A national health purchasing body needs autonomous mobile robots that carry Euro totes of vaccines and medicines between the stores, filling rooms and dispatch points of public plants and hospital pharmacies. Staff now push these totes on trolleys, which ties up trained people and blocks narrow corridors. Each robot carries two lidded totes on a powered roller top and passes them to roller stations along the aisles without help. It shares the aisles with people on foot, crosses ramps between buildings, and works one long shift on a charge. The rooms are dry and indoors, with smooth floors.

The sites' own technicians maintain the robots, so wearing parts must be obtainable for years from more than one source and exchangeable with hand tools. Offers are compared on price as well as quality: this is a middle-priced machine. The framework contract covers 600 robots a year.

| Need | Target or limit |
|---|---|
| Totes | two, 600 x 400 x 320 mm, with lids |
| Load on the rollers, totes included | 70 kg, shared equally |
| Station roller tops | 593 mm above the floor; lane positions and docking fittings can be set to suit |
| Travel speed | 1.35 m/s |
| Ramps | 1 in 12, fully loaded |
| Stopping distance, full load and speed | 1.0 m at most |
| Length in the direction of travel | 1,100 mm at most |
| Width | 850 mm at most |
| Height with totes | 1,050 mm at most |
| Turning round | in a 1,400 mm aisle |
| Mass with empty totes | 100 kg at most |
| Running time | 12 h on a charge |
| Protection | IP20 |
| Safety | ISO 3691-4; detection of people to PL d |

# The design

**Design decisions**

1. **Loads.** I allow 90 kg for the robot without totes, since 82 would leave out 8 kg of the deck as drawn. The gross mass is 90 + 70 = 160 kg. A 1 in 12 ramp pulls back with 160 x 9.81 / 12 = 131 N. Rolling resistance at 1.5% adds 24 N. Starting at 0.8 m/s² on the level takes 128 N.

2. **Two totes across the robot, one behind the other.** Placed lengthways end to end they need 1,200 mm, over the 1,100 limit. Lengthways side by side, the same deck frame is 874 mm wide over its plates, over 850. Stacked, the upper lid comes near 1,250 mm. Across the robot, the lanes lie 408 mm apart and the totes leave to the left. A 3 mm fin parts them, with 3.5 mm of air to each tote.

3. **Two driven wheels at mid-length, four castors.** A steered front wheel would turn the robot about its rear axle. With that axle at the rear castors, the far deck corner sweeps 812 mm, a circle of 1,624. Two wheels driven at different speeds turn it about its middle: the corner sweeps √(366² + 515²) = 632 mm, a circle of 1,264.

4. **Tyre grip that does not depend on the load.** Rigidly mounted wheels would lose the floor at the foot of a ramp. There the body stands 235/12 x 210/445 = 9.2 mm too high at the axle. Each drive therefore slides upright on two hardened 12 mm rods in ball bushings, 14 mm down and 12 up. Two springs of 2.8 N/mm, compressed 28 mm, give 157 N, and the drive's own weight brings each tyre to about 210 N. A swinging arm would be simpler, but wheel torque would then lift or press the tyre.

5. **Wheel torque.** A loaded climb needs (131 + 24) / 2 x 0.1 m = 7.8 N m a wheel. A 0.5 N m motor through 25:1 gives 11.5 N m after losses; the reducer is rated at 35. The tyre slips near 210 x 0.6 x 0.1 = 12.6 N m. That puts 1,800 N on the 5 mm key in the 14 mm stub, about 82 MPa on its flank. The wheel runs on two 6004 bearings 22 mm apart. At full rise the tyre carries about 277 N, the key's flank up to 108 MPa, under C45's yield of over 300, and the outer bearing 277 x 42/22 = 529 N, which is light for its static rating of 5 kN.

6. **Brakes on the motor shafts.** 0.5 N m x 25 = 12.5 N m at the wheel, about what the tyre grips. Both wheels brake with 250 N, so the loaded robot stops from 1.35 m/s in 160 x 1.35² / (2 x 250) = 0.58 m, plus reaction time.

7. **Castors that yield to sills, not to the load.** The castors share 1,570 − 420 = 1,150 N, about 290 N each. Their springs are preloaded to 430 N, so the deck stays level at the stations while both totes are centred; what the left castors carry as a full one leaves is still to be worked out. They then give 5 mm.

8. **A riveted sheet chassis.** Most of it is 3 mm aluminium 5052, to keep the mass down. The floor and front shelf, which reach out to the wheel guides and front castors, are steel. Gussets and upright bulkheads take castor loads to the upper deck. Two extruded bars carry the riser on it.

9. **Roller deck.** Each lane has six 50.8 mm rollers at 100 mm pitch, their tops at 568 + 25.4 = 593.4 mm. The third is a motor roller, and belts drive the others from roller to roller. Its 2 N m gives 2 / 0.0254 = 79 N on a 35 kg tote, against under 20 N of rolling resistance. A hexagon in a steel plate takes its torque.

10. **Finding people.** The main laser looks through a slot between 173 and 213 mm above the floor. A safety relay picks its field from the measured wheel speed: 0.25, 0.85, 1.35 or 2.05 m ahead of the bumper, for up to 0.3, 0.7, 1.05 and 1.4 m/s, above which it stops the robot. A longest field of 1 m would be too short down a ramp. From 1.4 m/s the robot runs on for 160 x 1.4² / (2 x (250 − 131)) = 1.32 m; 0.42 m for 0.3 s of reaction, 0.17 m for the deck's lead over the bumper and 0.1 m for the laser's error make it 2.01 m. The beam meets a ramp ahead only at 195 x 12 = 2,340 mm. A low laser, four sonars, a sprung bumper and safety edges at both ends of the deck add to it. The edges stand on 32 mm packers, the rubber's full depth. Without them the green load buttons would be only 1.5 mm behind the edges' faces, and a flat obstacle that reaches up to a button would meet it before the edge had switched; with them a button stays behind even a flattened edge. The bumper moves 5 mm; its switches open after 1 mm.

11. **Battery.** 25.6 V x 72 Ah = 1,843 Wh. The robot docks at 20%, which leaves 1,475 Wh, or 123 W over 12 h. The 12 V electronics can take 36 W of that, the lights 10, motor control 8, released brakes 20, and the operator panel, logic module and main laser 12: 86 W, before the relays and the deck's rollers.

12. **Bought parts.** Motors, reducers, brakes, encoders, bearings, wheels, castors, motor rollers, lasers, battery and relay are bought. Those that wear, such as bearings, belts and castors, have common sizes, so that sites can find a second source; a new battery or laser must match the first one's size and plugs.

**Making, at 600 a year**

- Chassis, covers and deck plates: laser-cut, folded where needed. No press tools, and changes cost little.
- Skins: 3 mm ABS, thermoformed, trimmed on a router and painted. Injection moulds of this size would not pay. The shells need draft and an even wall.
- Wheel carriers, load bars, posts, middle beam and edge channels: sawn from extrusions and drilled in jigs.
- Shafts, housings, spring seats, contact sleeves and edge packers: turned.
- Brake cowl and light diffuser: injection-moulded, being small and needed in pairs.

**Cables**

Motor leads pass through an arch in each chassis wall, with a loop for the wheel's travel, and plug in through a window. The deck's leads rise through an edged opening in the top plate. Skins with lights or sonars have slack leads.

**Assembly and service**

1. Rivet floor, walls, shelves and gussets; fit battery rails and charging contacts.
2. Build the drives on their rods; fit them with springs and bridges.
3. Fit the castors, low laser and bumper, then the upper deck with the main laser.
4. Slide in the electronics core from the rear; plug in the motors; put on the wheels.
5. Slide in the battery and screw on its retainer.
6. Build the riser, then the deck. Each lane is assembled on its end plate and comes off the same way, once the guard rail is off.
7. Hang the skins on magnets; test every stop.

Once its skin is pulled off, a wheel comes off with one M8 bolt, and the battery after two screws.

**Check against the brief**

| Target | Verdict |
|---|---|
| Two totes | met |
| 70 kg | to be tested; drives and castors carry it by calculation, the deck needs a load test |
| Roller tops 593 mm | met, 593.4 with both totes centred |
| 1.35 m/s | met: 129 rpm at the wheel, 3,225 at a motor rated for 3,500 |
| 1 in 12 ramp | climbing met: 155 N needed, about 190 N of grip at the ramp's foot, where the tyres press least |
| Stop in 1.0 m | to be tested on the level: 0.58 m leaves 0.3 s for reaction; **missed** down a ramp: 160 x 1.35² / (2 x 119) = 1.23 m |
| Length 1,100 | met, 1,030 over the safety edges |
| Width 850 | met, about 745 over edge caps and lead |
| Height 1,050 | met, 924 |
| 1,400 mm aisle | met, 1,264 |
| 100 kg | to be tested: 97 kg by estimate, to which side edges will add about 1.8 kg; weigh the first robot with them on |
| 12 h | not shown: 37 W is left for driving, the relays and the deck's rollers, but full speed and load alone take 24 x 1.35 / (0.92 x 0.8) = 44 W; the share of the shift spent driving must be worked out, or the battery must grow |
| IP20 | not shown: riser holes are 5 mm, but the core's plug windows, open to the wheel bays, are 18 mm high, and the air slot in the core's floor is 20 mm wide, against a limit of 12.5; all need guards, then a probe test |
| ISO 3691-4, PL d | **missed** as it stands: no safety edge guards the deck's sides in a turn, and the laser's shortest field is too short for the deck; the rest is to be assessed |
| Wearing parts | not shown: wheels, belts and castors come off with hand tools, but second makers of drive wheels, brakes and motor rollers must be named, and a way found to change pressed and glued bearings on site |
| Price | not costed |

**Weak spots that stay open**

- The navigation computer holds the robot to 1 m/s down ramps, where it stops in 160 x 1² / (2 x 119) = 0.67 m plus reaction. The safety relay doesn't set this limit, so the safety assessment must settle it; the main laser's longer fields don't count on it.
- The laser's shortest field must leave out the walls of a 1,400 mm aisle in a turn. It covers the bumper but not the deck, which reaches 165 mm further. From 0.3 m/s down a ramp the deck would need 0.06 + 0.09 + 0.17 + 0.1 = 0.42 m, not 0.25, so a safety edge can touch a person before the robot stops. On the level it is still 0.39 m. Straight driving therefore needs a field of at least 0.42 m, with the short one kept for turns; as all four fields are taken, a speed step must go or the laser must change. The safety assessment must settle this too.
- With only the rear lane full, the front castors lift above about 1.4 m/s², an estimate still to be tested. The ramp itself uses 0.8 of that, so a start at 0.5 m/s² leaves only 0.1. The tote sensors can't tell a full tote from an empty one, so the navigation computer holds every uphill start to 0.2 m/s². Fully loaded, the climb takes 155 N, and grip at the ramp's foot allows hardly more: (190 − 155) / 160 = 0.22 m/s², also to be tested.
- The deck's sides have no safety edge, and its corners sweep 632 mm, against the body's 350. Turning places need free space at deck height. A 1,400 mm aisle leaves 68 mm a side, so the deck's sides and corners must get safety edges, wired in series with those at the ends because the relay's five inputs are taken, and turns must be slow enough to stop within the edges' give. Still to be worked out are the edges' way round the corners, a new place for the two aerials, the gap that an edge on the left leaves to a station's rollers, and the turning speed. At about 0.9 kg a side the edges use most of the 3 kg left under the mass limit.
- Each station needs a striker under the deck's left overhang for the docking switch.

The side edges, the slow turns and the longer field are not in the model that follows, and all hold up its release, since they protect people. Will you accept 1 m/s down ramps, where a stop from 1.35 m/s takes more than 1.0 m?

design.py (build123d, millimetres) builds the pieces and their assembly, and ends with product, the parts list, where each made piece names the folder of its shop programs. Its other words: bodies: what moves as one, the first standing still; joins: how the copies of a body hold; joints: a tree, each at 0 in the pose drawn; stops: copies that meet at the end of a range; couples: gears, screws, belts and cables; followers: pushed along until they touch; rolls: how it runs on the floor; springs: their two ends; cables: drawn only; order: each copy with the way it comes from, and how far; show: about six seconds of the product at work; along: threaded on before the wire is fixed; carries: the load of its use; yearly: how many are made in a year; spec: the ratings, loads, sizes and flows of such a product; drives: what moves each axis; tools: tool points with their payload. Part 1 of 5:

FILE: design.py
import collections
import contextlib
import functools
import math

from build123d import *

# x to the robot's right, y forward, z up; the origin lies on the floor between the drive wheels.

# Skins. Sizes in threes hold at the lower edge, the waist and the shoulder.
SKIN, SEAM = 3, 1
SKIN_LOW, WAIST, SHOULDER, SKIN_TOP, SEAM_Z = 39, 195, 369, 378, 324
SIDE_X, SIDE_R = (243, 248, 239), 3600  # half width, and the bow of the sides
EDGE_Y, EDGE_BEVEL, EDGE_DROP = (201, 231, 186), 14, 3  # half length of a side skin, and the bevel along both its ends
NOSE_Y, BUMPER_Y, TAIL_Y = (335, 342, 328), (343, 350, 328), (344, 349, 341)
CREASE_X, CREASE_R = (190, 192, 187), 32  # where the rear arc turns into the corner facets
RIM = ((0, 0, 1), (4, 1.2, 1.12), (7.5, 3.6, 1.34), (11, 7.6, 1.6))  # the rolled-in top edge: rise, inset, and the wall's width in walls
SLOT_LOW, SLOT_HIGH, SLOT_END, BUMPER_SHOULDER = 173, 213, 121, 164
DOOR_W, NOTCH_W, NOTCH_Z, NOTCH_SLANT = 250, 200, 64, 9
LOW_SLOT_W, LOW_SLOT_Z, LOW_SLOT_SLANT = 280, 86, 20
HATCH_Y, HATCH_SLANT, HATCH_R = -85, 24, 22
DISH_D, DISH_X, DISH_SLOPE, GROOVE_H = 201, 241, 7, 28  # the dish's wide, shallow rim blends the light disc into the side
CORNER_NOTCH = (14, 6)  # at both lower corners of a side skin
DIFFUSER_H, DIFFUSER_WALL, CAP_D, CAP_T, DISH_BOND = 8, 2, 182, 3, 0.05
GATE_POCKET_D, GATE_POCKET_DEEP, GATE_POCKET_FLARE = 12, 1, 3  # keeps the diffuser's gate vestige clear of the cap
RING_OD, RING_ID, RING_PLUG_R, RING_PLUG_D = 174, 140, 78, 18
SONAR_Z, SONAR_PITCH, SONAR_W, SONAR_R = 350, 59, 21, 5
STRIP_L, STRIP_H, STRIP_DEEP, STRIP_SLOPE = 228, 36, 1.5, 30
SONAR_XS = [SONAR_PITCH * (k - 1.5) for k in range(4)]

# Chassis: riveted aluminium sheet; the floor and the front shelf, which reach out to the wheel guides and the front castors, are steel
SHEET, BEND, FLANGE, RIVET_EDGE, SET_BACK = 3.04, 4, 27, 17, 9  # a web ends SET_BACK short of a fold's outer corner
RIVET_D, RIVET_HOLE, RIVET_NUT_HOLE, RIVET_NUT_L = 4.8, 4.9, 7, 12
FLOOR_Z, FLOOR_REAR, FLOOR_FRONT, WING_X, WING_Y = 40, -312, 175, 178, 82
TUNNEL_X, TUNNEL_REAR, ARCH_W, ARCH_Z = 96, -278, 92, 182  # the arch clears the motor's leads with the wheel fully risen
SHELF_Z, SHELF_X, BULKHEAD_Y, BULKHEAD_X = 112, 214, 120, 128
DECK_Z, DECK_REAR, DECK_FRONT, DECK_WINDOW = 317, -317, 308, (124, 80)
BRIDGE_Z, BRIDGE_W, BRIDGE_RIVETS = 215, 66, 13
BAR_X, BAR_W, BAR_H, BAR_L, BAR_WEB, BAR_CHORD = 80, 30, 50, 602, 2.5, 9
BAR_TOP_YS, BAR_FOOT_YS = (-292, -100, 100, 292), (-250, -90, 90, 230)
LEAD_Z, LEAD_HOLE, DATA_HOLE, LEAD_X, LOW_LEAD_Y = 288, 16, 22, 76, 148  # ways for leads; an RJ45 plug passes the larger
TAB_W, TAB_END, MAGNET_UP, MAGNET_D, MAGNET_T, STRIKE_D, STRIKE_T, BOND = 20, 10, 21, 15, 3, 18, 1, 0.1
CUP_D, CUP_RIM, CUP_FLARE, CUP_PLAY, CORNER_PULL = 19, 1.5, 30, 0.2, 28  # the cups that locate the skins; the angle at which a corner skin comes off
BOSS_H, BOSS_THREAD, BOSS_BOND = 8, 6.8, 0.25  # bonding nuts in the bumper skin
FLOOR_TOP, SHELF_TOP, DECK_LOW = FLOOR_Z + SHEET, SHELF_Z + SHEET, DECK_Z - SHEET

# Battery and charging contacts
BATTERY_W, BATTERY_L, BATTERY_H = 184, 260, 244
RAIL_W, RAIL_H, RAIL_FRONT, RAIL_SCREW_YS = 15.875, 12.7, -34, (-262, -165, -68)
RAIL_X, RAIL_Z = TUNNEL_X + SHEET - RIVET_EDGE, FLOOR_TOP + SHEET
SIDE_SLIDE, SIDE_SLIDE_ZS, TOP_SLIDE, SLIDE_Y, SOCKET_DEEP, SOCKET_DOWN = (220, 20, 3), (80, 291), (140, 20, 10), -168, 18, 16
RETAINER_W, RETAINER_H, STOP_Y = 190, 46, FLOOR_REAR + BATTERY_L + 4.5
BLOCK_Y, BLOCK_SIZE, BLOCK_SCREW_X, SLEEVE_HOLE = -215, (124, 76, 5), 52, 8.3
CONTACT_X, CONTACT_SIZE, CONTACT_PITCH = 22, (24, 64, 6.35), 36
SLEEVE_D, SLEEVE_HEAD_D, SLEEVE_TOP, SLEEVE_WAY, CONTACT_WASHER_T = 8, 12, 47.5, 18, 1  # the sleeves rise through the floor with 3 of air round them, and hold the lugs 4.5 above it
SLEEVE_PROUD = 0.5  # a sleeve's shank is longer than the block is thick, so that it seats on the copper with any sheet
LUG_W, LUG_T, LUG_REACH, LUG_BARREL = 8, 1, 14, (3.6, 5.6, 6)  # ring lug DIN 46234 4-6; the barrel's bore, outside and length

# Drive units: stations are distances from the robot's middle plane
WHEEL_D, WHEEL_W, WHEEL_X, RIM_D, HUB_X, HUB_L, WHEEL_WASHER_T = 200, 50, 183, 150, 204, 20, 4
AXLE_Z, PLAY = WHEEL_D / 2, 0.04
SEAT_OVER, JOURNAL_OVER, TIGHT = 0.01, 0.01, 0.03
WEB_X, WEB_T, WEB_BORE, WEB_LOW, WEB_TOP = 150, 16, 52, 40, 53  # the wheel carrier; its ends are measured from the axle
WEB_OUT, WEB_MID = WEB_X + WEB_T, WEB_X + WEB_T / 2
ROD_D, ROD_Y, ROD_THREAD, ROD_L, BARREL_D = 12, 62, 16, BRIDGE_Z - FLOOR_TOP, 36
BALL_BUSH_D, BALL_BUSH_L, BALL_BUSH_GLUE = 21, 30, 0.03  # LM12UU
SPRING_OD, SPRING_WIRE, SPRING_COILS, SPRING_FREE, SEAT_T = 22, 2.2, 11, 84, 3  # two of 2.8 N/mm and the drive's own weight press a tyre down with 210 N, and with 130 N at full droop
BUFFER_D, BUFFER_H, DROOP_PAD_T, DROOP_PAD_BORE = 30, 50, 3, 11.5  # a wheel drops 14 and rises 12; the foot and the crest of a 1:12 ramp ask 9.3
SPRING_L = BRIDGE_Z - AXLE_Z - WEB_TOP - 2 * SEAT_T
HOUSING_X, HOUSING_FLANGE, HOUSING_END, HOUSING_PCD = 156, 8, 202, 66
WHEEL_BEARING, WHEEL_BEARING_XS, SPACER_L = (20, 42, 12, 27), (160, 182), 10  # 6004: bore, outside, width, inner ring
STUB_X, STUB_D, COLLAR_X, SHAFT_END, STUB_KEY, WHEEL_KEY = 135, 14, 154, 223, (5, 16, 144), (6, 16, 213)  # keys to DIN 6885: width, length, station
RATIO, REDUCER_X, MOTOR_D, MOTOR_PCD, RING_D = 25, 100, 76, 68, 56
MOTOR_X, SHIELD_T, MOTOR_LEAD_X, MOTOR_LEAD_HOLE = 58, 7, 66, 9
STATOR_X, STATOR_D, STATOR_L, STATOR_BORE, WINDING_H, ROTOR_BORE = 72, 60, 10, 43, 4.5, 33
ROTOR_BEARING, ROTOR_BEARING_XS, ROTOR_TAIL, SUN_X, ROTOR_NOSE = (8, 22, 7, 12.5), (54, 90), 12, 104, 113  # 608
NOSE_D, NOSE_FLAT, FLAT_BACK = 6, 2.5, 1  # the sun gear's seat; its flat from the axis, and from the shoulder
BRAKE_X, BRAKE_D, BRAKE_L, BRAKE_PCD, BRAKE_KEY = MOTOR_X - SHIELD_T, 56, 29, 48, (2, 8, 46)
COWL_L, COWL_WALL, COWL_LEAD, WAVE_GAP = 44, 1.4, 16, 0.6
DUCT_W, DUCT_H = 9, 5  # the cowl's way for the encoder's lead, past the brake

# Sprung castors
REAR_CASTOR, FRONT_CASTOR = (158, -210), (120, 235)  # as far out as leaves 3 between a swivelling wheel and the skins
CASTOR_D, CASTOR_W, CASTOR_CROWN, CASTOR_H, CASTOR_TRAIL = 75, 25, 8, 100, 18
POT_FLANGE_D, POT_FLANGE_T, POT_D, POT_H, POT_PCD, POT_BORE = 64, 5, 40, 65, 52, 31
LOWER_BUSH, UPPER_BUSH, BUSH_OVER, BUSH_PLAY = (30, 34, 15), (12, 14, 8), 0.04, 0.05  # ISO 3547: bore, outside, length
PLUNGER_L, PILOT_D, PILOT_L, CASTOR_PAD_T, PLUNGER_WASHER_T = 22, 18, 8, 2, 1.6
GUSSET_XS, GUSSET_L, GUSSET_RIVET_AT = {-1: SHELF_X - FLANGE, 1: 160}, 92, (26, 76)  # rear and front
POT_Z = SHELF_Z - POT_FLANGE_T
CASTOR_TRAVEL = POT_Z - CASTOR_H - CASTOR_PAD_T
CASTOR_SPRING = (28, 4.5, 4.5, POT_Z + POT_H - UPPER_BUSH[2] - CASTOR_H - PLUNGER_L, 48)  # outside, wire, coils, fitted, free: 430 N of preload, so that it yields to sills and not to the load

# Bumper and sensors
MICROSWITCH_L = 27.8  # body length
MICROSWITCH_H = 15.9  # body height
MICROSWITCH_T = 10.3  # body thickness
MICROSWITCH_HOLE = 3.1  # mounting holes
MICROSWITCH_HX = 22.2  # holes' distance along the body
MICROSWITCH_HY = 10.3  # holes' distance across the body
MICROSWITCH_PLUNGER = 6.3  # plunger's place along the body, from its middle
MICROSWITCH_FREE = 10.75  # plunger's top above the body's middle, free
MICROSWITCH_TAB = 4.8  # width of the push-on terminals
MICROSWITCH_TAB_T = 0.5  # terminals' thickness
MICROSWITCH_TAB_L = 8  # terminals' length
CARRIER_LIFT, CARRIER_Y, BUMPER_TRAVEL, GUIDE_D, GUIDE_X, SWITCH_X, YAW_ROOM = 3.6, 158, 5, 8, 62, 72, 2
CARRIER_Z, GUIDES = SHELF_TOP + CARRIER_LIFT, ((-GUIDE_X, 290), (GUIDE_X, 290), (0, 184))
BOSS_XS = {1: (40, 135), -1: (88, 172)}  # the bumper skin's screws, above and below its carrier
BUMPER_SPRING_X, BUMPER_SPRING = 35, (12, 1.2, 9, CARRIER_Y - BULKHEAD_Y - SHEET, 43)
SWITCH_PRESS, SWITCH_STROKE, SWITCH_SET = 1.8, 2.2, 1  # the carrier at rest holds each V3 microswitch pressed; it closes at 1.2 and opens again by 0.8, after 1 of a hit; its slots set it either way
EAR_Y, SWITCH_BAY_X, SWITCH_BAY_Y = 183, 46, 226  # each switch lies in a bay of the carrier's side, ahead of the ear that presses it
SWITCH_Y, SWITCH_HOLES = EAR_Y - SWITCH_PRESS + MICROSWITCH_FREE, [(s * MICROSWITCH_HX / 2, -s * MICROSWITCH_HY / 2) for s in (-1, 1)]
LASER_Y, LASER_BACK, LASER_W, LASER_TOP, SCAN_Z, LASER_SCREWS = 262, 205, 102, 309, 195, [(x, z) for x in (-36, 36) for z in (238, 284)]
LOW_LASER_Y, SPEAKER_X, SPEAKER_Y, SPEAKER_EARS = 290, 150, 200, 38

# Core
THIN, THIN_BEND = 1.9, 2
CORE_Z, CORE_H, CORE_X, CORE_REAR, CORE_FRONT, CORE_LIP = 185, 90, 95.5, -40, 112, 24
CORE_Y, CORE_SCREW_Z, CORE_SCREW_YS = (CORE_REAR + CORE_FRONT) / 2, 260, (-18, 88)
BOARD_T, BOARD_L, AMP_W, AMP_X, BOARD_HOLE_X, BOARD_HOLE_Y, STANDOFF_L, PILLAR_L = 1.6, 124, 76, 50, 33, 56, 12, 40
AMP_Z = CORE_Z + STANDOFF_L
POWER_Z, POWER_W = AMP_Z + BOARD_T + PILLAR_L, 2 * AMP_X + AMP_W
COMPUTER_Y, COMPUTER_SIZE, COMPUTER_SCREW_X = 62, (110, 80, 30), 62
PORT_SIZE, PORT_PITCH, PORT_ROWS = (12, 8, 10), 14, (17, 6.5)  # the computer's sockets all face the deck's window
PORT_NAMES = (("low laser", "left speaker", "left aerial", "logic", "right aerial", "right speaker", "laser"), ("supply", "sonar 1", "sonar 2", "service", "sonar 3", "sonar 4", "screen"))
PORTS = {name: (PORT_PITCH * (k - 3), z) for z, row in zip(PORT_ROWS, PORT_NAMES) for k, name in enumerate(row)}
SOCKET_WINDOW, SOCKET_WINDOW_Z = (84, 18), 205  # in tray and walls: the motors are plugged in from the wheel bays

# Riser
PLATE_Z, PLATE_T = DECK_Z + BAR_H, 4.76
RISER_X, RISER_Y, BEVEL, RISER_TOP, FIN_T, FIN_L = 218, 209, 31, 530, 5, 30
RISER_Z, COVER_EDGE, COVER_SCREW_ZS = PLATE_Z + PLATE_T, 20, (387, 517)
BEAM_SCREW_X = 148
VENT_Z, VENT_PITCH, VENT_D, VENT_COUNT = 451, 10, 5, 9
TUBE, TUBE_WALL, TUBE_R, BEAM_ENDS, BEARER_XS, BEARER_L, LID_T = 25.4, 3.18, 0.5, (-327, 333), (-131, 169), 420, 1.21
BEAM_Y, POST_X = RISER_Y - THIN - TUBE / 2, 186
POST_H, BEARER_Z = RISER_TOP - TUBE - RISER_Z, RISER_TOP + LID_T
PANEL_SIZE, PANEL_Z, PANEL_T, PANEL_DEEP, PANEL_CUT, GLAND_Y, GLAND_Z = (176, 90), 457, 5, 38, (150, 72), 120, 484
SCREEN_SIZE, STEM_D, STEM_L = (75, 54), 16, 20
CONTROLS = {"Stop button": (-58, 482), "Brake button": (-58, 432), "On button": (58, 485), "Off button": (58, 457), "Keyswitch": (58, 430)}
DIN_X, DIN_Y, DIN_L, DIN_PITCH = -23, 100, 290, 260
CARD_XS, CARD_Y, CARD_PITCH, LID_HOLE_Y = (-90, 90), -140, 120, 150
BAY_OPENING = (116, 76)  # a hand's way down to the core's plugs and fuses

# Roller deck
ROLLER_Z, ROLLER_PITCH, FIRST_ROLLER, ROLLERS, DRIVEN = 568, 100, -281, 6, 2
ROLLER_D, ROLLER_WALL = 50.8, 1.2
ROLLER_XS = [FIRST_ROLLER + k * ROLLER_PITCH for k in range(ROLLERS)]
TUBE_YS, GROOVE_YS, BELT_R, BELT_D, AXLE_BAR, AXLE_D, AXLE_TIP = (11, 396), (403, 414), 21.5, 5, 12.7, 12, 10
END_Y, END_T, END_XS, END_ZS, SIDE_T, SIDE_XS = 437, 4.76, (-320, 326), (524, 583), 9.53, (-313.2, 321.2)
END_IN, SHIELD_R = END_Y - END_T, 22
HEAD_END, TIP_FLATS, MOTOR_STUB, MOTOR_WASHER_T = END_IN - 4.5, 8, 11, 2.5
TORQUE_HEX, TORQUE_SIZE, TORQUE_SCREW_X = 19, (64, 56), 20  # the motor roller's hexagon and the plate that holds it
SPINE_W, SPINE_H, SPINE_XS = 12.7, 38, (-306, 238)
DIVIDER_T, DIVIDER_SLOPE, NOSE_ANGLE, NOSE_TIP, NOSE_LOW = 3, 6, 20, 0.8, 34  # its fin parts the lanes
SLOT_L, SLOT_H, SLOT_Z, SLOT_PITCH = 181, 31, 557, 254
GUARD_TOP, GUARD_H, GUARD_LEFT, LEG_W, LEG_LOW, LEG_YS = 623, 20, -323, 21, 557, (-385, -130, 130, 385)
LEG_XS, BUTTON_X, BUTTON_Y, BUTTON_LEAD_X, MOTOR_LEAD = (SIDE_XS[0], -131, 69, 269), 69, 462, 50, -31
EDGE_Z, EDGE_L, EDGE_H, EDGE_DEEP, CHANNEL_H, CHANNEL_DEEP = 538, 712, 30, 46, 26, 14
PACKER_D, PACKER_L = 12, EDGE_DEEP - CHANNEL_DEEP  # packers bring each edge forward by its rubber's full depth, so that a green button stays behind even a flattened edge
CHANNEL_Y = END_Y + PACKER_L
EDGE_X, EDGE_CAP_T, EDGE_CAP_LIP = sum(SIDE_XS) / 2, 6, 12
TORQUE_SCREW_XS, EDGE_NUT_X = [ROLLER_XS[DRIVEN] + s * TORQUE_SCREW_X for s in (-1, 1)], EDGE_X + 105
EDGE_SCREW_XS = (*SIDE_XS, *TORQUE_SCREW_XS, EDGE_NUT_X)
SENSOR_X, SENSOR_Y, SENSOR_Z, SENSOR_SCREW_Z = 272, 130, 526, 543
AERIAL_Y, AERIAL_OUT, AERIAL_L, AERIAL_STUD = 385, 27, 86, 17
WHISKER_X, WHISKER_SIZE, WHISKER_PITCH = -278, (92, TUBE, 18), 60

# Totes
TOTE_X, TOTE_Y, TOTE_L, TOTE_W, TOTE_H = -17, 204, 596, 398, 318  # Euro module 600 x 400
TOTE_Z, TOTE_POST, TOTE_RIB, TOTE_FOOT, TOTE_WALL = ROLLER_Z + ROLLER_D / 2, 33, 12, 13, 2.5
TIE_EYES = [(0, s * (TOTE_W / 2 - 6.5)) for s in (1, -1)]

# Fasteners
PITCH = {3: 0.5, 4: 0.7, 5: 0.8, 6: 1, 8: 1.25, 10: 1.5}
CLEAR = {3: 3.4, 4: 4.5, 5: 5.5, 6: 6.6, 8: 9}
SINK_D, CENTRE_DEEP = {CLEAR[5]: 11.2, RIVET_NUT_HOLE: 9}, 2  # countersinks for ISO 10642 M5 and for the rivet nut; 60 degree centre hole
CLINCH = {3: (4.2, 6.3, 1.5), 4: (5.4, 7.9, 2), 5: (6.4, 8.7, 2), 6: (8.7, 11, 4)}  # shank, body, height

EDGE_BREAK = 0.3  # on cut edges that a hand meets

X, Y, Z = Vector(1, 0, 0), Vector(0, 1, 0), Vector(0, 0, 1)
UP, DOWN = (Align.CENTER, Align.CENTER, Align.MIN), (Align.CENTER, Align.CENTER, Align.MAX)
SIDES = (1, -1)


# ---------------------------------------------------------------- features that many pieces share

Drilled = collections.namedtuple("Drilled", "at along d depth kind")  # kind: drill, ream, sink, tap or blind tap


def at(point, axis=Z, across=None):
    """A place whose z points along axis."""
    return Location(Plane(point, x_dir=across or (Y if abs(Vector(axis).X) > 0.9 else X - Vector(axis) * Vector(axis).X), z_dir=axis))


def along(place, distance):
    return place * Pos(0, 0, distance)


def behind(places, grip):
    """The places of the clinch nuts that screws at these places reach through grip."""
    return [along(p, -grip) * Rot(180, 0, 0) for p in places]


def ring_of(d, count, start=45):
    return [(d / 2 * math.cos(a), d / 2 * math.sin(a)) for a in (math.radians(start + 360 * k / count) for k in range(count))]


def outline_of(points, corner=0):
    """A face through points (x, y) or (x, y, radius)."""
    with BuildSketch() as shape:
        Polygon(*[p[:2] for p in points], align=None)
        for p in points:
            if radius := p[2] if len(p) > 2 else corner:
                fillet(shape.vertices().sort_by_distance(p[:2])[0], radius)
    face = shape.sketch.face()
    return face if face.normal_at().Z > 0 else -face


def broken(profile):
    """A turned profile (radius, z) with the chamfers that its third sizes ask for."""
    points = []
    for before, p, after in zip(profile[-1:] + profile[:-1], profile, profile[1:] + profile[:1]):
        towards = lambda q: tuple(a + (b - a) * p[2] / math.dist(p[:2], q[:2]) for a, b in zip(p[:2], q[:2]))
        points += [towards(before), towards(after)] if len(p) > 2 else [p]
    return points


def turn(profile, mode=Mode.ADD):
    revolve(Plane.XZ * outline_of(broken(profile)), Axis.Z, mode=mode)


def plate(face, plane, thickness, mode=Mode.ADD):
    extrude(plane * face, thickness, dir=plane.z_dir, mode=mode)


def block(xs, ys, zs, mode=Mode.ADD):
    with Locations((min(xs), min(ys), min(zs))):
        Box(abs(xs[1] - xs[0]), abs(ys[1] - ys[0]), abs(zs[1] - zs[0]), align=Align.MIN, mode=mode)


def rod(d, low, high, places=((0, 0, 0),), mode=Mode.ADD):
    with Locations(*places), Locations((0, 0, low)):
        Cylinder(d / 2, high - low, align=UP, mode=mode)


def pierce(places, d, reach=7):
    rod(d, -reach, reach, places, Mode.SUBTRACT)


def drill(holes):
    """Threads are drawn at their major diameter; a blind one has two and a half pitches of core hole under it."""
    for hole in holes:
        r, depth = hole.d / 2, hole.depth
        profile = [(0, 0), (r, 0), (r, depth), (0, depth)]
        if hole.kind == "blind tap":
            core, floor = r - PITCH[hole.d] / 2, depth + 2.5 * PITCH[hole.d]
            profile[3:] = [(core, depth), (core, floor), (0, floor + 0.6 * core)]
        if hole.kind == "sink":
            profile[1:2] = [(SINK_D[hole.d] / 2, 0), (r, SINK_D[hole.d] / 2 - r)]
        add(at(hole.at, hole.along) * Solid.revolve(Plane.XZ * outline_of(profile), 360, Axis.Z), mode=Mode.SUBTRACT)


def flange(a, b, out, up, high=FLANGE, t=SHEET, r=BEND, angle=90, neck=6, corner=4):
    """A fold whose outer corner runs from a to b: the sheet comes along out and turns toward up."""
    a, b, turn_ = Vector(a), Vector(b), math.radians(angle)
    back, (c, s) = (r + t) * math.tan(turn_ / 2) + neck, (math.cos(turn_), math.sin(turn_))
    section = outline_of([(-back, 0), (0, 0, r + t), (high * c, high * s), (high * c - t * s, high * s + t * c), (-t * math.tan(turn_ / 2), t, r), (-back, t)])
    fold = Solid.extrude(Plane(a, x_dir=out, z_dir=out.cross(up)) * section, b - a)
    tips = [e for e in fold.edges() if abs((e.center() - a).dot(out * c + up * s) - high) < 1e-3 and abs(e.length - t) < 1e-3]
    add(fold.fillet(corner, tips))


def keyway(key, shaft_d, start):
    width, length, station = key
    plate(slot(length, width), Plane((0, shaft_d / 2 - 0.6 * width, station - start), x_dir=Z, z_dir=Y), width, Mode.SUBTRACT)


def hexagon(flats, low, high, mode=Mode.ADD):
    plate(outline_of(ring_of(flats / math.cos(math.pi / 6), 6, 0)), Plane.XY.offset(low), high - low, mode)


def oblong(width, height, radius, centre=(0, 0)):
    return outline_of([(centre[0] + i * width / 2, centre[1] + j * height / 2) for i, j in ((-1, -1), (1, -1), (1, 1), (-1, 1))], radius)


def slot(length, width, centre=(0, 0), angle=0):
    with BuildSketch() as shape:
        with Locations(centre):
            SlotOverall(length, width, rotation=angle)
    return shape.sketch.face()


# ---------------------------------------------------------------- skins


def swell(sizes, z):
    """A size at height z, on the parabola through its three values."""
    heights = (SKIN_LOW, WAIST, SHOULDER)
    return sum(s * math.prod((z - o) / (h - o) for o in heights if o != h) for s, h in zip(sizes, heights))


def side_x(y, z):
    return swell(SIDE_X, z) - SIDE_R + math.sqrt(SIDE_R**2 - y * y)


def corner(z):
    """Where the end skins slip behind a side skin."""
    y = swell(EDGE_Y, z)
    return side_x(y, z) - EDGE_DROP - SKIN - SEAM, y + SEAM


def side_outline(z, inset):
    edge, past, far, back = swell(EDGE_Y, z), 5, 250, 170
    y = edge - EDGE_BEVEL
    x, slope = side_x(y, z) - inset, (side_x(y, z) - side_x(edge, z) + EDGE_DROP) / EDGE_BEVEL
    foot = x - slope * (EDGE_BEVEL + past)
    half = [(x, y), (foot, edge + past), (foot, far), (back, far)]
    return [Edge.make_three_point_arc((x, -y), (side_x(0, z) - inset, 0), (x, y)), *Wire.make_polygon(half + [(u, -v) for u, v in half[::-1]], close=False).edges()]


def nose_outline(z, inset, tips=NOSE_Y):
    (x, y), tip, back = corner(z), swell(tips, z), 160
    r = (x * x + (tip - y) ** 2) / (2 * (tip - y))
    half = math.sqrt((r - inset) ** 2 - (back - tip + r) ** 2)
    return [Edge.make_three_point_arc((half, back), (0, tip - inset), (-half, back)), Edge.make_line((-half, back), (half, back))]


def bumper_outline(z, inset):
    return nose_outline(z, inset, BUMPER_Y)


def tail_outline(z, inset):
    r, (x, y), back = swell(TAIL_Y, z), corner(z), -160
    crease = Vector(swell(CREASE_X, z), -math.sqrt(r * r - swell(CREASE_X, z) ** 2))
    along = (Vector(x, -y) - crease).normalized()
    out = Vector(along.Y, -along.X)
    reach = crease.dot(out) - CREASE_R
    centre = out * reach - along * math.sqrt((r - CREASE_R) ** 2 - reach**2)
    a, m, b = (centre + v.normalized() * (CREASE_R - inset) for v in (centre, centre.normalized() + out, out))
    c = b + along * ((back - b.Y) / along.Y)
    a2, m2, b2, c2 = (Vector(-p.X, p.Y) for p in (a, m, b, c))
    return [Edge.make_three_point_arc(a2, (0, inset - r), a), Edge.make_three_point_arc(a, m, b), Edge.make_line(b, c), Edge.make_line(c, c2), Edge.make_line(c2, b2), Edge.make_three_point_arc(b2, m2, a2)]


@functools.cache
def hull(outline, wall=0.0, shoulder=SHOULDER):
    """The solid body behind a skin, less a wall."""
    low, (rise, inset, wide), past = SKIN_LOW - 20, RIM[-1], 14
    with BuildPart() as body:
        loft([Face(Wire(outline(z, wall))).moved(Pos(0, 0, z)) for z in (low + (shoulder - low) * k / 4 for k in range(5))])
        loft([Face(Wire(outline(shoulder, i + wall * w))).moved(Pos(0, 0, shoulder + r)) for r, i, w in RIM])
        loft([Face(Wire(outline(shoulder, inset + wall * wide + more))).moved(Pos(0, 0, shoulder + rise + more)) for more in (0, past)])  # runs on past the trimmed edge
    return body.part


@functools.cache
def side_hull(wall=0.0):
    """With the dish for the light disc, and the groove that leads to the laser slot."""
    flare, step = 12, wall * math.tan(math.radians(DISH_SLOPE / 2))
    with BuildPart() as body:
        add(hull(side_outline, wall))
        with Locations(Plane.YZ.offset(DISH_X - wall) * Pos(0, WAIST)):
            Cone(DISH_D / 2 + step, DISH_D / 2 + step + flare / math.tan(math.radians(DISH_SLOPE)), flare, align=UP, mode=Mode.SUBTRACT)
        with BuildSketch(Plane.XZ.offset(-DISH_D / 4)):
            half = GROOVE_H / 2 + wall * math.tan(math.pi / 8)
            Polygon(*[(DISH_X - wall + dx, WAIST + s * (half + dx)) for dx, s in ((0, 1), (0, -1), (flare, -1), (flare, 1))], align=None)
        extrude(amount=-EDGE_Y[1], mode=Mode.SUBTRACT)
    return body.part


@functools.cache
def sonar_hull(wall=0.0):
    """With the sunken strip of the sonars."""
    r, lean = swell(TAIL_Y, SONAR_Z), math.atan(swell(TAIL_Y, SONAR_Z - 0.5) - swell(TAIL_Y, SONAR_Z + 0.5))
    floor, half, flare = -STRIP_DEEP - wall, STRIP_H / 2 - 2 + wall * math.tan(math.radians(STRIP_SLOPE / 2)), 4
    wide, sweep = half + flare / math.tan(math.radians(STRIP_SLOPE)), math.degrees(math.asin((STRIP_L - STRIP_H) / 2 / r))
    normal = Vector(0, -math.cos(lean), math.sin(lean))
    cut = Plane((0, -r, SONAR_Z), x_dir=normal, z_dir=X)
    with BuildPart() as strip:
        revolve(Rot(0, 0, -sweep) * (cut * outline_of([(floor, -half), (floor + flare, -wide), (floor + flare, wide), (floor, half)])), Axis.Z, 2 * sweep)
        for s in SIDES:
            add(Rot(0, 0, s * sweep) * Solid.revolve(cut * outline_of([(floor, 0), (floor + flare, 0), (floor + flare, -s * wide), (floor, -s * half)]), 180, Axis(cut.origin, -normal)))
    with BuildPart() as body:
        add(hull(tail_outline, wall))
        add(strip.part, mode=Mode.SUBTRACT)
    return body.part


def side_view():
    """A side skin with its hatch, as seen along x."""
    with BuildSketch() as view:
        with BuildLine():
            for s in (-1, 1):
                ThreePointArc(*[(s * swell(EDGE_Y, z), z) for z in (SKIN_LOW, WAIST, SKIN_TOP)])
            for z in (SKIN_LOW, SKIN_TOP):
                Line((-swell(EDGE_Y, z), z), (swell(EDGE_Y, z), z))
        make_face()
    return view.sketch


def hatch_view(grow):
    far, low, high = -EDGE_Y[1] - 20, SEAM_Z - grow, SKIN_TOP + 10
    with BuildSketch() as view:
        Polygon((far, low), (HATCH_Y - HATCH_SLANT + grow, low), (HATCH_Y + 4 + grow, high), (far, high), align=None)
        fillet(view.vertices().group_by(Axis.Y)[0].sort_by(Axis.X)[-1], HATCH_R + grow)
    return view.sketch


def end_view(low, high):
    """An end skin between two heights, as seen along y; it follows the inside of the side skins."""
    top = min(high, SHOULDER)
    with BuildSketch() as view:
        with BuildLine():
            for s in (-1, 1):
                ThreePointArc(*[(s * corner(z)[0], z) for z in (low, (low + top) / 2, top)])
                if high > top:
                    Line((s * corner(top)[0], top), (s * (corner(top)[0] - RIM[-1][1]), high))
            Line((-corner(low)[0], low), (corner(low)[0], low))
            half = corner(top)[0] - RIM[-1][1] * (high > top)
            Line((-half, high), (half, high))
        make_face()
    return view.sketch


def notch_view(width, top, slant):
    with BuildSketch() as view:
        Polygon((-width / 2, SKIN_LOW), (width / 2, SKIN_LOW), (width / 2 - slant, top), (slant - width / 2, top), align=None)
        fillet(view.vertices().group_by(Axis.Y)[-1], 10)
    return view.sketch


def side_skin_view():
    with BuildSketch() as view:
        add(side_view())
        add(hatch_view(SEAM / 2), mode=Mode.SUBTRACT)
        with Locations((SLOT_END + 100, (SLOT_LOW + SLOT_HIGH) / 2)):
            RectangleRounded(200, SLOT_HIGH - SLOT_LOW, 4, mode=Mode.SUBTRACT)
        with Locations(*[(s * EDGE_Y[0], SKIN_LOW) for s in SIDES]):
            RectangleRounded(2 * CORNER_NOTCH[0], 2 * CORNER_NOTCH[1], 4, mode=Mode.SUBTRACT)
        with Locations((0, WAIST + RING_PLUG_R)):
            Circle(RING_PLUG_D / 2, mode=Mode.SUBTRACT)
    return view.sketch


def hatch_skin_view():
    with BuildSketch() as view:
        add(side_view())
        add(hatch_view(-SEAM / 2), mode=Mode.INTERSECT)
    return view.sketch


def corner_skin_view():
    with BuildSketch() as view:
        add(end_view(SKIN_LOW, SEAM_Z - SEAM / 2))
        with Locations((DOOR_W / 2 + SEAM, 0)):
            Rectangle(2 * SIDE_X[1], 2 * SKIN_TOP, align=(Align.MIN, Align.CENTER), mode=Mode.INTERSECT)
    return view.sketch


def door_view():
    with BuildSketch() as view:
        with Locations((0, SKIN_LOW)):
            Rectangle(DOOR_W, SEAM_Z - SEAM / 2 - SKIN_LOW, align=(Align.CENTER, Align.MIN))
        add(notch_view(NOTCH_W, NOTCH_Z, NOTCH_SLANT), mode=Mode.SUBTRACT)
    return view.sketch


def sonar_skin_view():
    with BuildSketch() as view:
        add(end_view(SEAM_Z + SEAM / 2, SKIN_TOP))
        with Locations(*[(x, SONAR_Z) for x in SONAR_XS]):
            RectangleRounded(SONAR_W, SONAR_W, SONAR_R, mode=Mode.SUBTRACT)
    return view.sketch


def front_skin_view():
    return end_view(SLOT_HIGH, SKIN_TOP)


def bumper_skin_view():
    with BuildSketch() as view:
        add(end_view(SKIN_LOW, SLOT_LOW))
        add(notch_view(LOW_SLOT_W, LOW_SLOT_Z, LOW_SLOT_SLANT), mode=Mode.SUBTRACT)
    return view.sketch


def skin(outer, inner, view, plane):
    """A formed shell, trimmed to its view."""
    with BuildPart() as shell:
        with BuildSketch(plane):
            add(view)
        extrude(amount=TAIL_Y[1] + 10, both=True)
        add(outer, mode=Mode.INTERSECT)
        add(inner, mode=Mode.SUBTRACT)
    return shell.part


def other_hand(part):
    with BuildPart() as twin:
        add(mirror(part, Plane.YZ, mode=Mode.PRIVATE))
    return twin.part


@functools.cache
def make_right_side_skin():
    return skin(side_hull(), side_hull(SKIN), side_skin_view(), Plane.YZ)


def make_left_side_skin():
    return other_hand(make_right_side_skin())


def make_right_hatch():
    return skin(hull(side_outline), hull(side_outline, SKIN), hatch_skin_view(), Plane.YZ)


def make_left_hatch():
    return other_hand(make_right_hatch())


def make_right_corner_skin():
    return skin(hull(tail_outline), hull(tail_outline, SKIN), corner_skin_view(), Plane.XZ)


def make_left_corner_skin():
    return other_hand(make_right_corner_skin())


def make_battery_door():
    return skin(hull(tail_outline), hull(tail_outline, SKIN), door_view(), Plane.XZ)


def make_sonar_skin():
    return skin(sonar_hull(), sonar_hull(SKIN), sonar_skin_view(), Plane.XZ)


def make_front_skin():
    return skin(hull(nose_outline), hull(nose_outline, SKIN), front_skin_view(), Plane.XZ)


def make_bumper_skin():
    return skin(hull(bumper_outline, 0.0, BUMPER_SHOULDER), hull(bumper_outline, SKIN, BUMPER_SHOULDER), bumper_skin_view(), Plane.XZ)


def diffuser_profiles():
    """Inside and outside, each from the axis to the rim, as (radius, z, fillet); the wall dips round the gate."""
    foot, top, wall, pocket = DISH_D / 2 - 0.5, CAP_D / 2, DIFFUSER_WALL, GATE_POCKET_D / 2
    dip = lambda z, low, high: [(0, z - GATE_POCKET_DEEP), (pocket, z - GATE_POCKET_DEEP, low), (pocket + GATE_POCKET_FLARE, z, high)]
    inner, outer = wall / 2, 1.5 * wall
    return [*dip(DIFFUSER_H - wall, outer, inner), (top - 1, DIFFUSER_H - wall, inner), (foot - 3, 0)], [*dip(DIFFUSER_H, inner, outer), (top + 0.5, DIFFUSER_H, outer), (foot, 0.6), (foot, 0)]


def make_diffuser():
    inside, outside = diffuser_profiles()
    with BuildPart() as diffuser:
        revolve(Plane.XZ * outline_of(inside + outside[::-1]), Axis.Z)
    return diffuser.part


def make_disc_cap():
    with BuildPart() as cap:
        rod(CAP_D, 0, CAP_T)
    return cap.part


def make_light_ring():
    with BuildPart() as board:
        rod(RING_OD, 0, BOARD_T)
        pierce([(0, 0, 0)], RING_ID)
    return board.part


@functools.cache
def seat(outline, z, x=0, y=None, wall=SKIN):
    """The place on a skin's inside, its z toward the chassis; at y on a side skin, at x on an end skin."""
    ray = Axis((0, y, z), X) if y is not None else Axis((abs(x), 0, z), -Y if outline is tail_outline else Y)
    point, normal = max(hull(outline, wall).find_intersection_points(ray), key=lambda hit: hit[0].dot(ray.direction))
    hand = lambda v: Vector(math.copysign(v.X, x), v.Y, v.Z)
    return at(hand(point), -hand(normal), Z.cross(hand(normal)))


def tab(spot, level, up, gap=BOND + MAGNET_T + STRIKE_T):
    """A finger of the sheet whose outer face lies at level, folded so that it stands gap behind the skin at spot."""
    normal = -spot.z_axis.direction
    face, out = spot.position - normal * gap, Vector(normal.X, normal.Y).normalized()
    rise = (up - normal * normal.dot(up)).normalized()
    root, side = face - rise * ((face.Z - level) / rise.Z), Z.cross(out) * TAB_W / 2
    flange(root - side, root + side, out, up, abs(spot.position.Z - level) + TAB_END, angle=out.get_angle(rise), neck=22)


def magnets(s):
    """The magnets of one side: skin, the sheet that they hold on, place, and what they meet there. Cups locate a skin and bear its weight; discs only hold it on."""
    low, high, top, hand, cup, disc = SHELF_Z + MAGNET_UP, DECK_Z - MAGNET_UP, DECK_LOW + MAGNET_UP, "Right" if s > 0 else "Left", "Strike cup", "Strike disc"
    side = [*[("side skin", shelf, low, e * y, strike) for shelf, e in (("rear shelf", -1), ("front shelf", 1)) for y, strike in ((155, disc), (185, cup))], *[("side skin", "deck", high, y, disc) for y in (-94, 94, 165)],
            ("hatch", "deck top", top, -178, cup), ("hatch", "deck top", top + 19, -150, disc), ("hatch", "deck top", top, -122, cup)]
    tail = [(f"{hand} corner skin", "rear shelf", low, 160, cup), (f"{hand} corner skin", "rear shelf", low, 213, disc), (f"{hand} corner skin", "deck", high, 168, cup),
            ("Battery door", "rear shelf", low, 116, cup), ("Battery door", "deck", high, 113, cup), ("Sonar skin", "deck top", top, 141, cup), ("Sonar skin", "deck top", top, 208, disc)]
    nose = [("Front skin", "deck", high, 75, cup), ("Front skin", "deck", high, 185, disc), ("Front skin", "deck top", top, 135, disc)]
    return [*[(f"{hand} {name}", on, seat(side_outline, z, s, y), strike) for name, on, z, y, strike in side],
            *[(name, on, seat(outline, z, s * x), strike) for outline, rows in ((tail_outline, tail), (nose_outline, nose)) for name, on, z, x, strike in rows]]


def tabs(sheet, level, up, sides=SIDES):
    for spot in (spot for s in sides for _, on, spot, _ in magnets(s) if on == sheet):
        tab(spot, level, up)


def bosses():
    """Where the bumper skin is screwed to its carrier: place, and the level and way of the carrier's finger."""
    return [(seat(bumper_outline, level + up * MAGNET_UP, s * x), level, up * Z) for up, level in ((1, CARRIER_Z), (-1, CARRIER_Z + SHEET)) for s in SIDES for x in BOSS_XS[up]]


# ---------------------------------------------------------------- chassis

RIVET_X = TUNNEL_X + RIVET_EDGE
FLOOR_RIVETS = [at((s * RAIL_X, y, FLOOR_Z), -Z) for s in SIDES for y in (62, 112, 162)]
NOSE_RIVETS = [at((s * RIVET_X, y, SHELF_TOP)) for s in SIDES for y in (144, 165)]
BULKHEAD_RIVETS = [at((s * RIVET_X, BULKHEAD_Y + SHEET, z), Y) for s in SIDES for z in (150, 215, 280)]
SHELF_RIVETS = [at((s * TUNNEL_X, y, SHELF_Z + RIVET_EDGE), -s * X) for s in SIDES for y in (-258, -202, -146)]
BRIDGE_RIVET_PLACES = [at((s * WEB_MID + d * BRIDGE_RIVETS, e * (BULKHEAD_Y + SHEET), BRIDGE_Z + RIVET_EDGE), e * Y) for s in SIDES for e in SIDES for d in SIDES]
DECK_RIVETS = [at((s * x, y, DECK_Z)) for s in SIDES for x, y in [*[(RIVET_X, y) for y in (-255, -145, -30, 85)], *[(x, e * (BULKHEAD_Y + RIVET_EDGE)) for x in (145, 198) for e in SIDES]]]
BRACKET_RIVETS = [at((x, LASER_BACK - RIVET_EDGE, DECK_Z)) for x in (-38, 0, 38)]
SPEAKER_RIVETS = [at((s * SPEAKER_X, SPEAKER_Y + e * SPEAKER_EARS, DECK_Z)) for s in SIDES for e in SIDES]
RAIL_SCREWS = [at((s * RAIL_X, y, FLOOR_Z), -Z) for s in SIDES for y in RAIL_SCREW_YS]
RETAINER_SCREWS = [at((s * RAIL_X, FLOOR_REAR - SHEET, RAIL_Z + RAIL_H / 2), -Y) for s in SIDES]
BLOCK_SCREWS = [at((s * BLOCK_SCREW_X, BLOCK_Y, FLOOR_Z - BLOCK_SIZE[2]), -Z) for s in SIDES]
LUGS, BARE_SLEEVES = ([at((s * CONTACT_X, BLOCK_Y + e * CONTACT_PITCH / 2, SLEEVE_TOP)) for s in SIDES] for e in SIDES)  # each contact's lead is on its front sleeve
CONTACT_WASHERS = [along(lug, LUG_T) for lug in LUGS] + BARE_SLEEVES
CASTORS = [(s * x, y) for x, y in (REAR_CASTOR, FRONT_CASTOR) for s in SIDES]
GUSSETS = [at((s * GUSSET_XS[e], e * (BULKHEAD_Y + SHEET), SHELF_TOP), s * X, e * Y if s == e else Z) for s in SIDES for e in SIDES]
GUSSET_HOLES = [at(point, way) for u in GUSSET_RIVET_AT for point, way in (((u, SHEET, RIVET_EDGE), Y), ((SHEET, u, RIVET_EDGE), X))]
GUSSET_RIVETS = [gusset * hole for gusset in GUSSETS for hole in GUSSET_HOLES]
POT_SCREWS = [at((x + dx, y + dy, SHELF_TOP)) for x, y in CASTORS for dx, dy in ring_of(POT_PCD, 3, 90)]
CORE_SCREWS = [at((s * (TUNNEL_X + SHEET), y, CORE_SCREW_Z), s * X) for s in SIDES for y in CORE_SCREW_YS]
BAR_SCREWS = [at((s * BAR_X, y, DECK_LOW), -Z) for s in SIDES for y in BAR_FOOT_YS]
GUIDE_TOP = CARRIER_Z + SHEET + 0.4
GUIDE_SCREWS = [at((x, y, GUIDE_TOP + 1)) for x, y in GUIDES]
SWITCHES = {s: at((s * (SWITCH_X - MICROSWITCH_PLUNGER), SWITCH_Y, SHELF_TOP + MICROSWITCH_T * (s > 0)), -s * Z, s * X) for s in SIDES}  # plungers to the rear, terminals outward
SWITCH_SCREWS = [Pos(*tuple((place * Pos(*hole)).position)[:2], SHELF_TOP + MICROSWITCH_T) for place in SWITCHES.values() for hole in SWITCH_HOLES]
LOW_LASER_SCREWS = [at((s * 18, LOW_LASER_Y, SHELF_TOP)) for s in SIDES]
LASER_SCREW_PLACES = [at((x, LASER_BACK - SHEET, z), -Y) for x, z in LASER_SCREWS]
BUMPER_SPRING_Z = CARRIER_Z + RIVET_EDGE + 1
SHELF_SPIGOTS = [at((s * BUMPER_SPRING_X, BULKHEAD_Y, BUMPER_SPRING_Z), Y) for s in SIDES]
CARRIER_SPIGOTS = [at((s * BUMPER_SPRING_X, CARRIER_Y + SHEET, BUMPER_SPRING_Z), -Y) for s in SIDES]
WALL_WAYS = [at((s * (TUNNEL_X + SHEET), 0, LEAD_Z), s * X) for s in SIDES]
SHELF_WAYS = [at((0, LOW_LEAD_Y, SHELF_Z), -Z), *[at((x, BULKHEAD_Y + SHEET, LEAD_Z), Y) for x in (-LEAD_X, LEAD_X)]]
ROD_FEET = {s: [at((s * WEB_MID, e * ROD_Y, FLOOR_Z), -Z) for e in SIDES] for s in SIDES}


def make_floor():
    x = TUNNEL_X + SHEET
    half = [(x, FLOOR_REAR), (x, -WING_Y), (WING_X, -WING_Y), (WING_X, WING_Y), (x, WING_Y), (x, FLOOR_FRONT)]
    with BuildPart() as floor:
        plate(outline_of(half + [(-u, v) for u, v in half[::-1]], 6), Plane.XY.offset(FLOOR_Z), SHEET)
        pierce(ROD_FEET[1] + ROD_FEET[-1], CLEAR[6])
        pierce(FLOOR_RIVETS, RIVET_HOLE)
        pierce(RAIL_SCREWS, CLEAR[5])
        pierce(BLOCK_SCREWS, CLINCH[4][0], 9)
        pierce(LUGS + BARE_SLEEVES, SLEEVE_WAY, SLEEVE_TOP)
    return floor.part


@functools.cache
def make_right_wall():
    inner, outer, low, nose, front, top = TUNNEL_X, TUNNEL_X + SHEET, FLOOR_TOP + SET_BACK, SHELF_Z - SET_BACK, BULKHEAD_Y - SET_BACK, DECK_LOW - SET_BACK
    with BuildPart() as wall:
        plate(outline_of([(TUNNEL_REAR, low), (-ARCH_W / 2, low), (-ARCH_W / 2, ARCH_Z, 40), (ARCH_W / 2, ARCH_Z, 40), (ARCH_W / 2, low), (FLOOR_FRONT, low), (FLOOR_FRONT, nose), (front, nose, 4), (front, top, 4), (TUNNEL_REAR, top)]), Plane.YZ.offset(inner), SHEET)
        flange((outer, TUNNEL_REAR, FLOOR_TOP), (outer, -ARCH_W / 2, FLOOR_TOP), -Z, -X)
        flange((outer, ARCH_W / 2, FLOOR_TOP), (outer, FLOOR_FRONT, FLOOR_TOP), -Z, -X)
        flange((inner, 134, SHELF_Z), (inner, FLOOR_FRONT, SHELF_Z), Z, X)
        flange((inner, BULKHEAD_Y, 134), (inner, BULKHEAD_Y, top - 10), Y, X)
        flange((inner, TUNNEL_REAR, DECK_LOW), (inner, front - 10, DECK_LOW), Z, X)
        plate(oblong(170, 100, 20, (-165, 222)), Plane.YZ.offset(inner), SHEET, Mode.SUBTRACT)  # lightening window
        pierce(FLOOR_RIVETS + NOSE_RIVETS + BULKHEAD_RIVETS + SHELF_RIVETS + DECK_RIVETS, RIVET_HOLE)
        pierce(RAIL_SCREWS, CLEAR[5])
        pierce(CORE_SCREWS, CLEAR[5])
        pierce(WALL_WAYS, LEAD_HOLE)
        plate(oblong(*SOCKET_WINDOW, 4, (CORE_Y, SOCKET_WINDOW_Z)), Plane.YZ.offset(inner), SHEET, Mode.SUBTRACT)
    return wall.part


def make_left_wall():
    return other_hand(make_right_wall())

@functools.cache
def make_right_shelf():
    wall, edge, front = TUNNEL_X + SHEET, TUNNEL_X + SHEET + SET_BACK, -BULKHEAD_Y - SET_BACK
    with BuildPart() as shelf:
        plate(outline_of([(edge, front, 4), (edge, -280, 2), (94, -284, 2), (100, -302), (150, -283), (176, -268), (SHELF_X, -212, 10), (SHELF_X, front)]), Plane.XY.offset(SHELF_Z), SHEET)
        flange((wall, -270, SHELF_Z), (wall, front - 6, SHELF_Z), -X, Z)
        flange((BULKHEAD_X, -BULKHEAD_Y, SHELF_Z), (SHELF_X, -BULKHEAD_Y, SHELF_Z), Y, Z, DECK_LOW - SHELF_Z - SET_BACK, corner=0.5)
        flange((BULKHEAD_X, -BULKHEAD_Y, DECK_LOW), (SHELF_X, -BULKHEAD_Y, DECK_LOW), Z, -Y)
        tabs("rear shelf", SHELF_Z, Z, [1])
        pierce(SHELF_RIVETS + BRIDGE_RIVET_PLACES + GUSSET_RIVETS + DECK_RIVETS, RIVET_HOLE)
        pierce([(*c, SHELF_Z) for c in CASTORS], POT_D + 0.4)
        pierce(POT_SCREWS, CLEAR[4])
    return shelf.part


def make_left_shelf():
    return other_hand(make_right_shelf())


def make_front_shelf():
    half = [(SHELF_X, BULKHEAD_Y + SET_BACK), (SHELF_X, 208, 20), (150, 268, 20), (50, 316, 20)]
    with BuildPart() as shelf:
        plate(outline_of(half + [(-x, *rest) for x, *rest in half[::-1]]), Plane.XY.offset(SHELF_Z), SHEET)
        flange((-SHELF_X, BULKHEAD_Y, SHELF_Z), (SHELF_X, BULKHEAD_Y, SHELF_Z), -Y, Z, DECK_LOW - SHELF_Z - SET_BACK, corner=0.5)
        flange((-SHELF_X, BULKHEAD_Y, DECK_LOW), (SHELF_X, BULKHEAD_Y, DECK_LOW), Z, Y)
        tabs("front shelf", SHELF_Z, Z)
        pierce(NOSE_RIVETS + BULKHEAD_RIVETS + BRIDGE_RIVET_PLACES + GUSSET_RIVETS + DECK_RIVETS, RIVET_HOLE)
        pierce([(*c, SHELF_Z) for c in CASTORS], POT_D + 0.4)
        pierce(POT_SCREWS + LOW_LASER_SCREWS, CLEAR[4])
        pierce(GUIDE_SCREWS, CLINCH[5][0], 12)
        for screw in SWITCH_SCREWS:
            plate(slot(CLEAR[3] + 2 * SWITCH_SET, CLEAR[3], tuple(screw.position)[:2], 90), Plane.XY.offset(SHELF_Z), SHEET, Mode.SUBTRACT)
        pierce(SHELF_SPIGOTS, CLINCH[6][0])
        pierce(SHELF_WAYS, DATA_HOLE)
    return shelf.part


def make_upper_deck():
    side, crease = (SHELF_X, -196), (172, -266)
    with BuildPart() as deck:
        with BuildSketch(Plane.XY.offset(DECK_LOW)):
            with BuildLine():
                for s in SIDES:
                    Polyline(*[(s * x, y) for x, y in ((SHELF_X, 196), side, crease)])
                ThreePointArc((-crease[0], crease[1]), (0, DECK_REAR), crease)
                ThreePointArc((-SHELF_X, 196), (0, DECK_FRONT), (SHELF_X, 196))
            make_face()
            RectangleRounded(*DECK_WINDOW, 12, mode=Mode.SUBTRACT)
        extrude(amount=SHEET, dir=Z)
        tabs("deck", DECK_Z, -Z)
        tabs("deck top", DECK_LOW, Z)
        pierce(DECK_RIVETS + BRACKET_RIVETS + SPEAKER_RIVETS, RIVET_HOLE)
        pierce(BAR_SCREWS, CLEAR[5])
        pierce([(s * SPEAKER_X, SPEAKER_Y, DECK_Z) for s in SIDES], 58)
    return deck.part


def make_spring_bridge():
    half, x, y = BRIDGE_W / 2, BRIDGE_W / 2 - SET_BACK, BULKHEAD_Y - SET_BACK
    with BuildPart() as bridge:
        block((-x, x), (-y, y), (0, SHEET))
        for s in SIDES:
            flange((s * half, -y + 4, 0), (s * half, y - 4, 0), s * X, Z, 20)
            flange((-x, s * BULKHEAD_Y, 0), (x, s * BULKHEAD_Y, 0), s * Y, Z)
            pierce([at((d * BRIDGE_RIVETS, s * BULKHEAD_Y, RIVET_EDGE), Y) for d in SIDES], RIVET_HOLE)
        pierce([(0, s * ROD_Y, 0) for s in SIDES], CLEAR[6])
        pierce([(0, 0, 0)], CLINCH[6][0])
    return bridge.part


def make_castor_gusset():
    near, start = SET_BACK, SET_BACK + 4
    with BuildPart() as gusset:
        plate(outline_of([(near, near, 2), (GUSSET_L, near), (GUSSET_L, near + 8, 4), (near + 8, GUSSET_L, 4), (near, GUSSET_L)]), Plane.XY, SHEET)
        flange((start, 0, 0), (GUSSET_L, 0, 0), -Y, Z)
        flange((0, start, 0), (0, GUSSET_L, 0), -X, Z)
        pierce(GUSSET_HOLES, RIVET_HOLE)
    return gusset.part


RAIL_HOLES = [*[Drilled((0, y, 0), Z, 5, RAIL_H, "tap") for y in (*RAIL_SCREW_YS, STOP_Y)], Drilled((0, FLOOR_REAR, RAIL_H / 2), Y, 5, 12, "blind tap")]


def make_battery_rail():
    with BuildPart() as rail:
        block((-RAIL_W / 2, RAIL_W / 2), (FLOOR_REAR, RAIL_FRONT), (0, RAIL_H))
        drill(RAIL_HOLES)
    return rail.part


def make_battery_retainer():
    with BuildPart() as retainer:
        plate(oblong(RETAINER_W, RETAINER_H, 5, (0, FLOOR_Z + RETAINER_H / 2)), Plane.XZ.offset(-FLOOR_REAR), SHEET)
        pierce(RETAINER_SCREWS, CLEAR[5])
    return retainer.part


def make_contact_block():
    with BuildPart() as insulator:
        plate(oblong(*BLOCK_SIZE[:2], 10), Plane.XY, BLOCK_SIZE[2])
        pierce([(s * BLOCK_SCREW_X, 0, 0) for s in SIDES], CLEAR[4])
        pierce([(s * CONTACT_X, e * CONTACT_PITCH / 2, 0) for s in SIDES for e in SIDES], SLEEVE_HOLE)  # sleeves keep the plastic out of the current's clamp
    return insulator.part


CONTACT_HOLES = [Drilled((0, e * CONTACT_PITCH / 2, 0), Z, 4, CONTACT_SIZE[2], "tap") for e in SIDES]


def make_charging_contact():
    with BuildPart() as contact:
        plate(oblong(*CONTACT_SIZE[:2], 8), Plane.XY, CONTACT_SIZE[2])
        drill(CONTACT_HOLES)
    return contact.part


SLEEVE_SHANK = BLOCK_SIZE[2] + SLEEVE_PROUD
SLEEVE_L = SLEEVE_TOP - FLOOR_Z + SLEEVE_SHANK
SLEEVE = [(CLEAR[4] / 2, 0), (SLEEVE_HEAD_D / 2, 0), (SLEEVE_HEAD_D / 2, SLEEVE_L - SLEEVE_SHANK, 0.3), (SLEEVE_D / 2, SLEEVE_L - SLEEVE_SHANK), (SLEEVE_D / 2, SLEEVE_L, 0.3), (CLEAR[4] / 2, SLEEVE_L)]


def make_contact_sleeve():
    """Carries the current from the contact up to the lug; its shoulder hangs on the block. Head down."""
    with BuildPart() as sleeve:
        turn(SLEEVE)
    return sleeve.part


BAR_HOLES = [*[Drilled((0, y, BAR_H), -Z, 5, BAR_CHORD, "tap") for y in BAR_TOP_YS], *[Drilled((0, y, 0), Z, 5, BAR_CHORD, "tap") for y in BAR_FOOT_YS], Drilled((BAR_W / 2, 0, BAR_H / 2), -X, 12, BAR_W, "drill")]


def bar_section():
    with BuildSketch() as section:
        add(oblong(BAR_W, BAR_H, 2, (0, BAR_H / 2)))
        web, chord, rib = BAR_W / 2 - BAR_WEB, BAR_H / 2 - BAR_CHORD, 5
        half = [(rib, chord, 1), (rib, chord + 5, 1), (web, chord + 5, 1), (web, -chord - 5, 1), (rib, -chord - 5, 1), (rib, -chord, 1)]
        add(outline_of([(x, y + BAR_H / 2, r) for x, y, r in half + [(-x, y, r) for x, y, r in half[::-1]]]), mode=Mode.SUBTRACT)
    return section.sketch.face()


def make_load_bar():
    with BuildPart() as bar:
        plate(bar_section(), Plane.XZ.offset(-BAR_L / 2), BAR_L)
        drill(BAR_HOLES)
    return bar.part


def make_laser_bracket():
    low, top = LASER_SCREWS[0][1] - 14, DECK_LOW - SET_BACK
    with BuildPart() as bracket:
        plate(outline_of([(-LASER_W / 2, top), (-LASER_W / 2, low, 6), (LASER_W / 2, low, 6), (LASER_W / 2, top)]), Plane.XZ.offset(-LASER_BACK), SHEET)
        flange((-LASER_W / 2, LASER_BACK, DECK_LOW), (LASER_W / 2, LASER_BACK, DECK_LOW), Z, -Y)
        pierce(BRACKET_RIVETS, RIVET_HOLE)
        pierce(LASER_SCREW_PLACES, CLEAR[5])
        pierce([at((0, LASER_BACK, LEAD_Z - 4), Y)], DATA_HOLE)
    return bracket.part


def make_bumper_carrier():
    rear, side = CARRIER_Y + SET_BACK, 92
    bay = [(side, EAR_Y, 4), (SWITCH_BAY_X, EAR_Y, 4), (SWITCH_BAY_X, SWITCH_BAY_Y, 4), (side, SWITCH_BAY_Y, 4)]
    half = [(side, rear, 4), *bay, (side, 250, 8), (104, 263, 8), (134, 263, 8), (152, 238, 4), (175, 250, 3), (150, 273), (110, 298), (62, 315), (26, 322)]  # it passes round the castor housings
    with BuildPart() as carrier:
        plate(outline_of(half + [(-x, *rest) for x, *rest in half[::-1]]), Plane.XY.offset(CARRIER_Z), SHEET)
        flange((-50, CARRIER_Y, CARRIER_Z), (50, CARRIER_Y, CARRIER_Z), -Y, Z, FLANGE + 3)
        for spot, level, up in bosses():
            tab(spot, level, up, BOSS_BOND + BOSS_H)
            pierce([along(spot, BOSS_BOND + BOSS_H)], CLEAR[5], 4)
        pierce(CARRIER_SPIGOTS, CLINCH[6][0])
        for x, y in GUIDES:  # the middle one holds it level against a low hit, and lets a hit on a corner swing it
            window = slot(GUIDE_D + BUMPER_TRAVEL + 0.1, GUIDE_D + 0.6, (x, y + BUMPER_TRAVEL / 2), 90) if x else oblong(GUIDE_D + 2 * YAW_ROOM, GUIDE_D + BUMPER_TRAVEL + 1, 4, (x, y + BUMPER_TRAVEL / 2))
            plate(window, Plane.XY.offset(CARRIER_Z), SHEET, Mode.SUBTRACT)
        plate(oblong(64, 22, 8, (0, LOW_LASER_Y + BUMPER_TRAVEL / 2)), Plane.XY.offset(CARRIER_Z), SHEET, Mode.SUBTRACT)
    return carrier.part
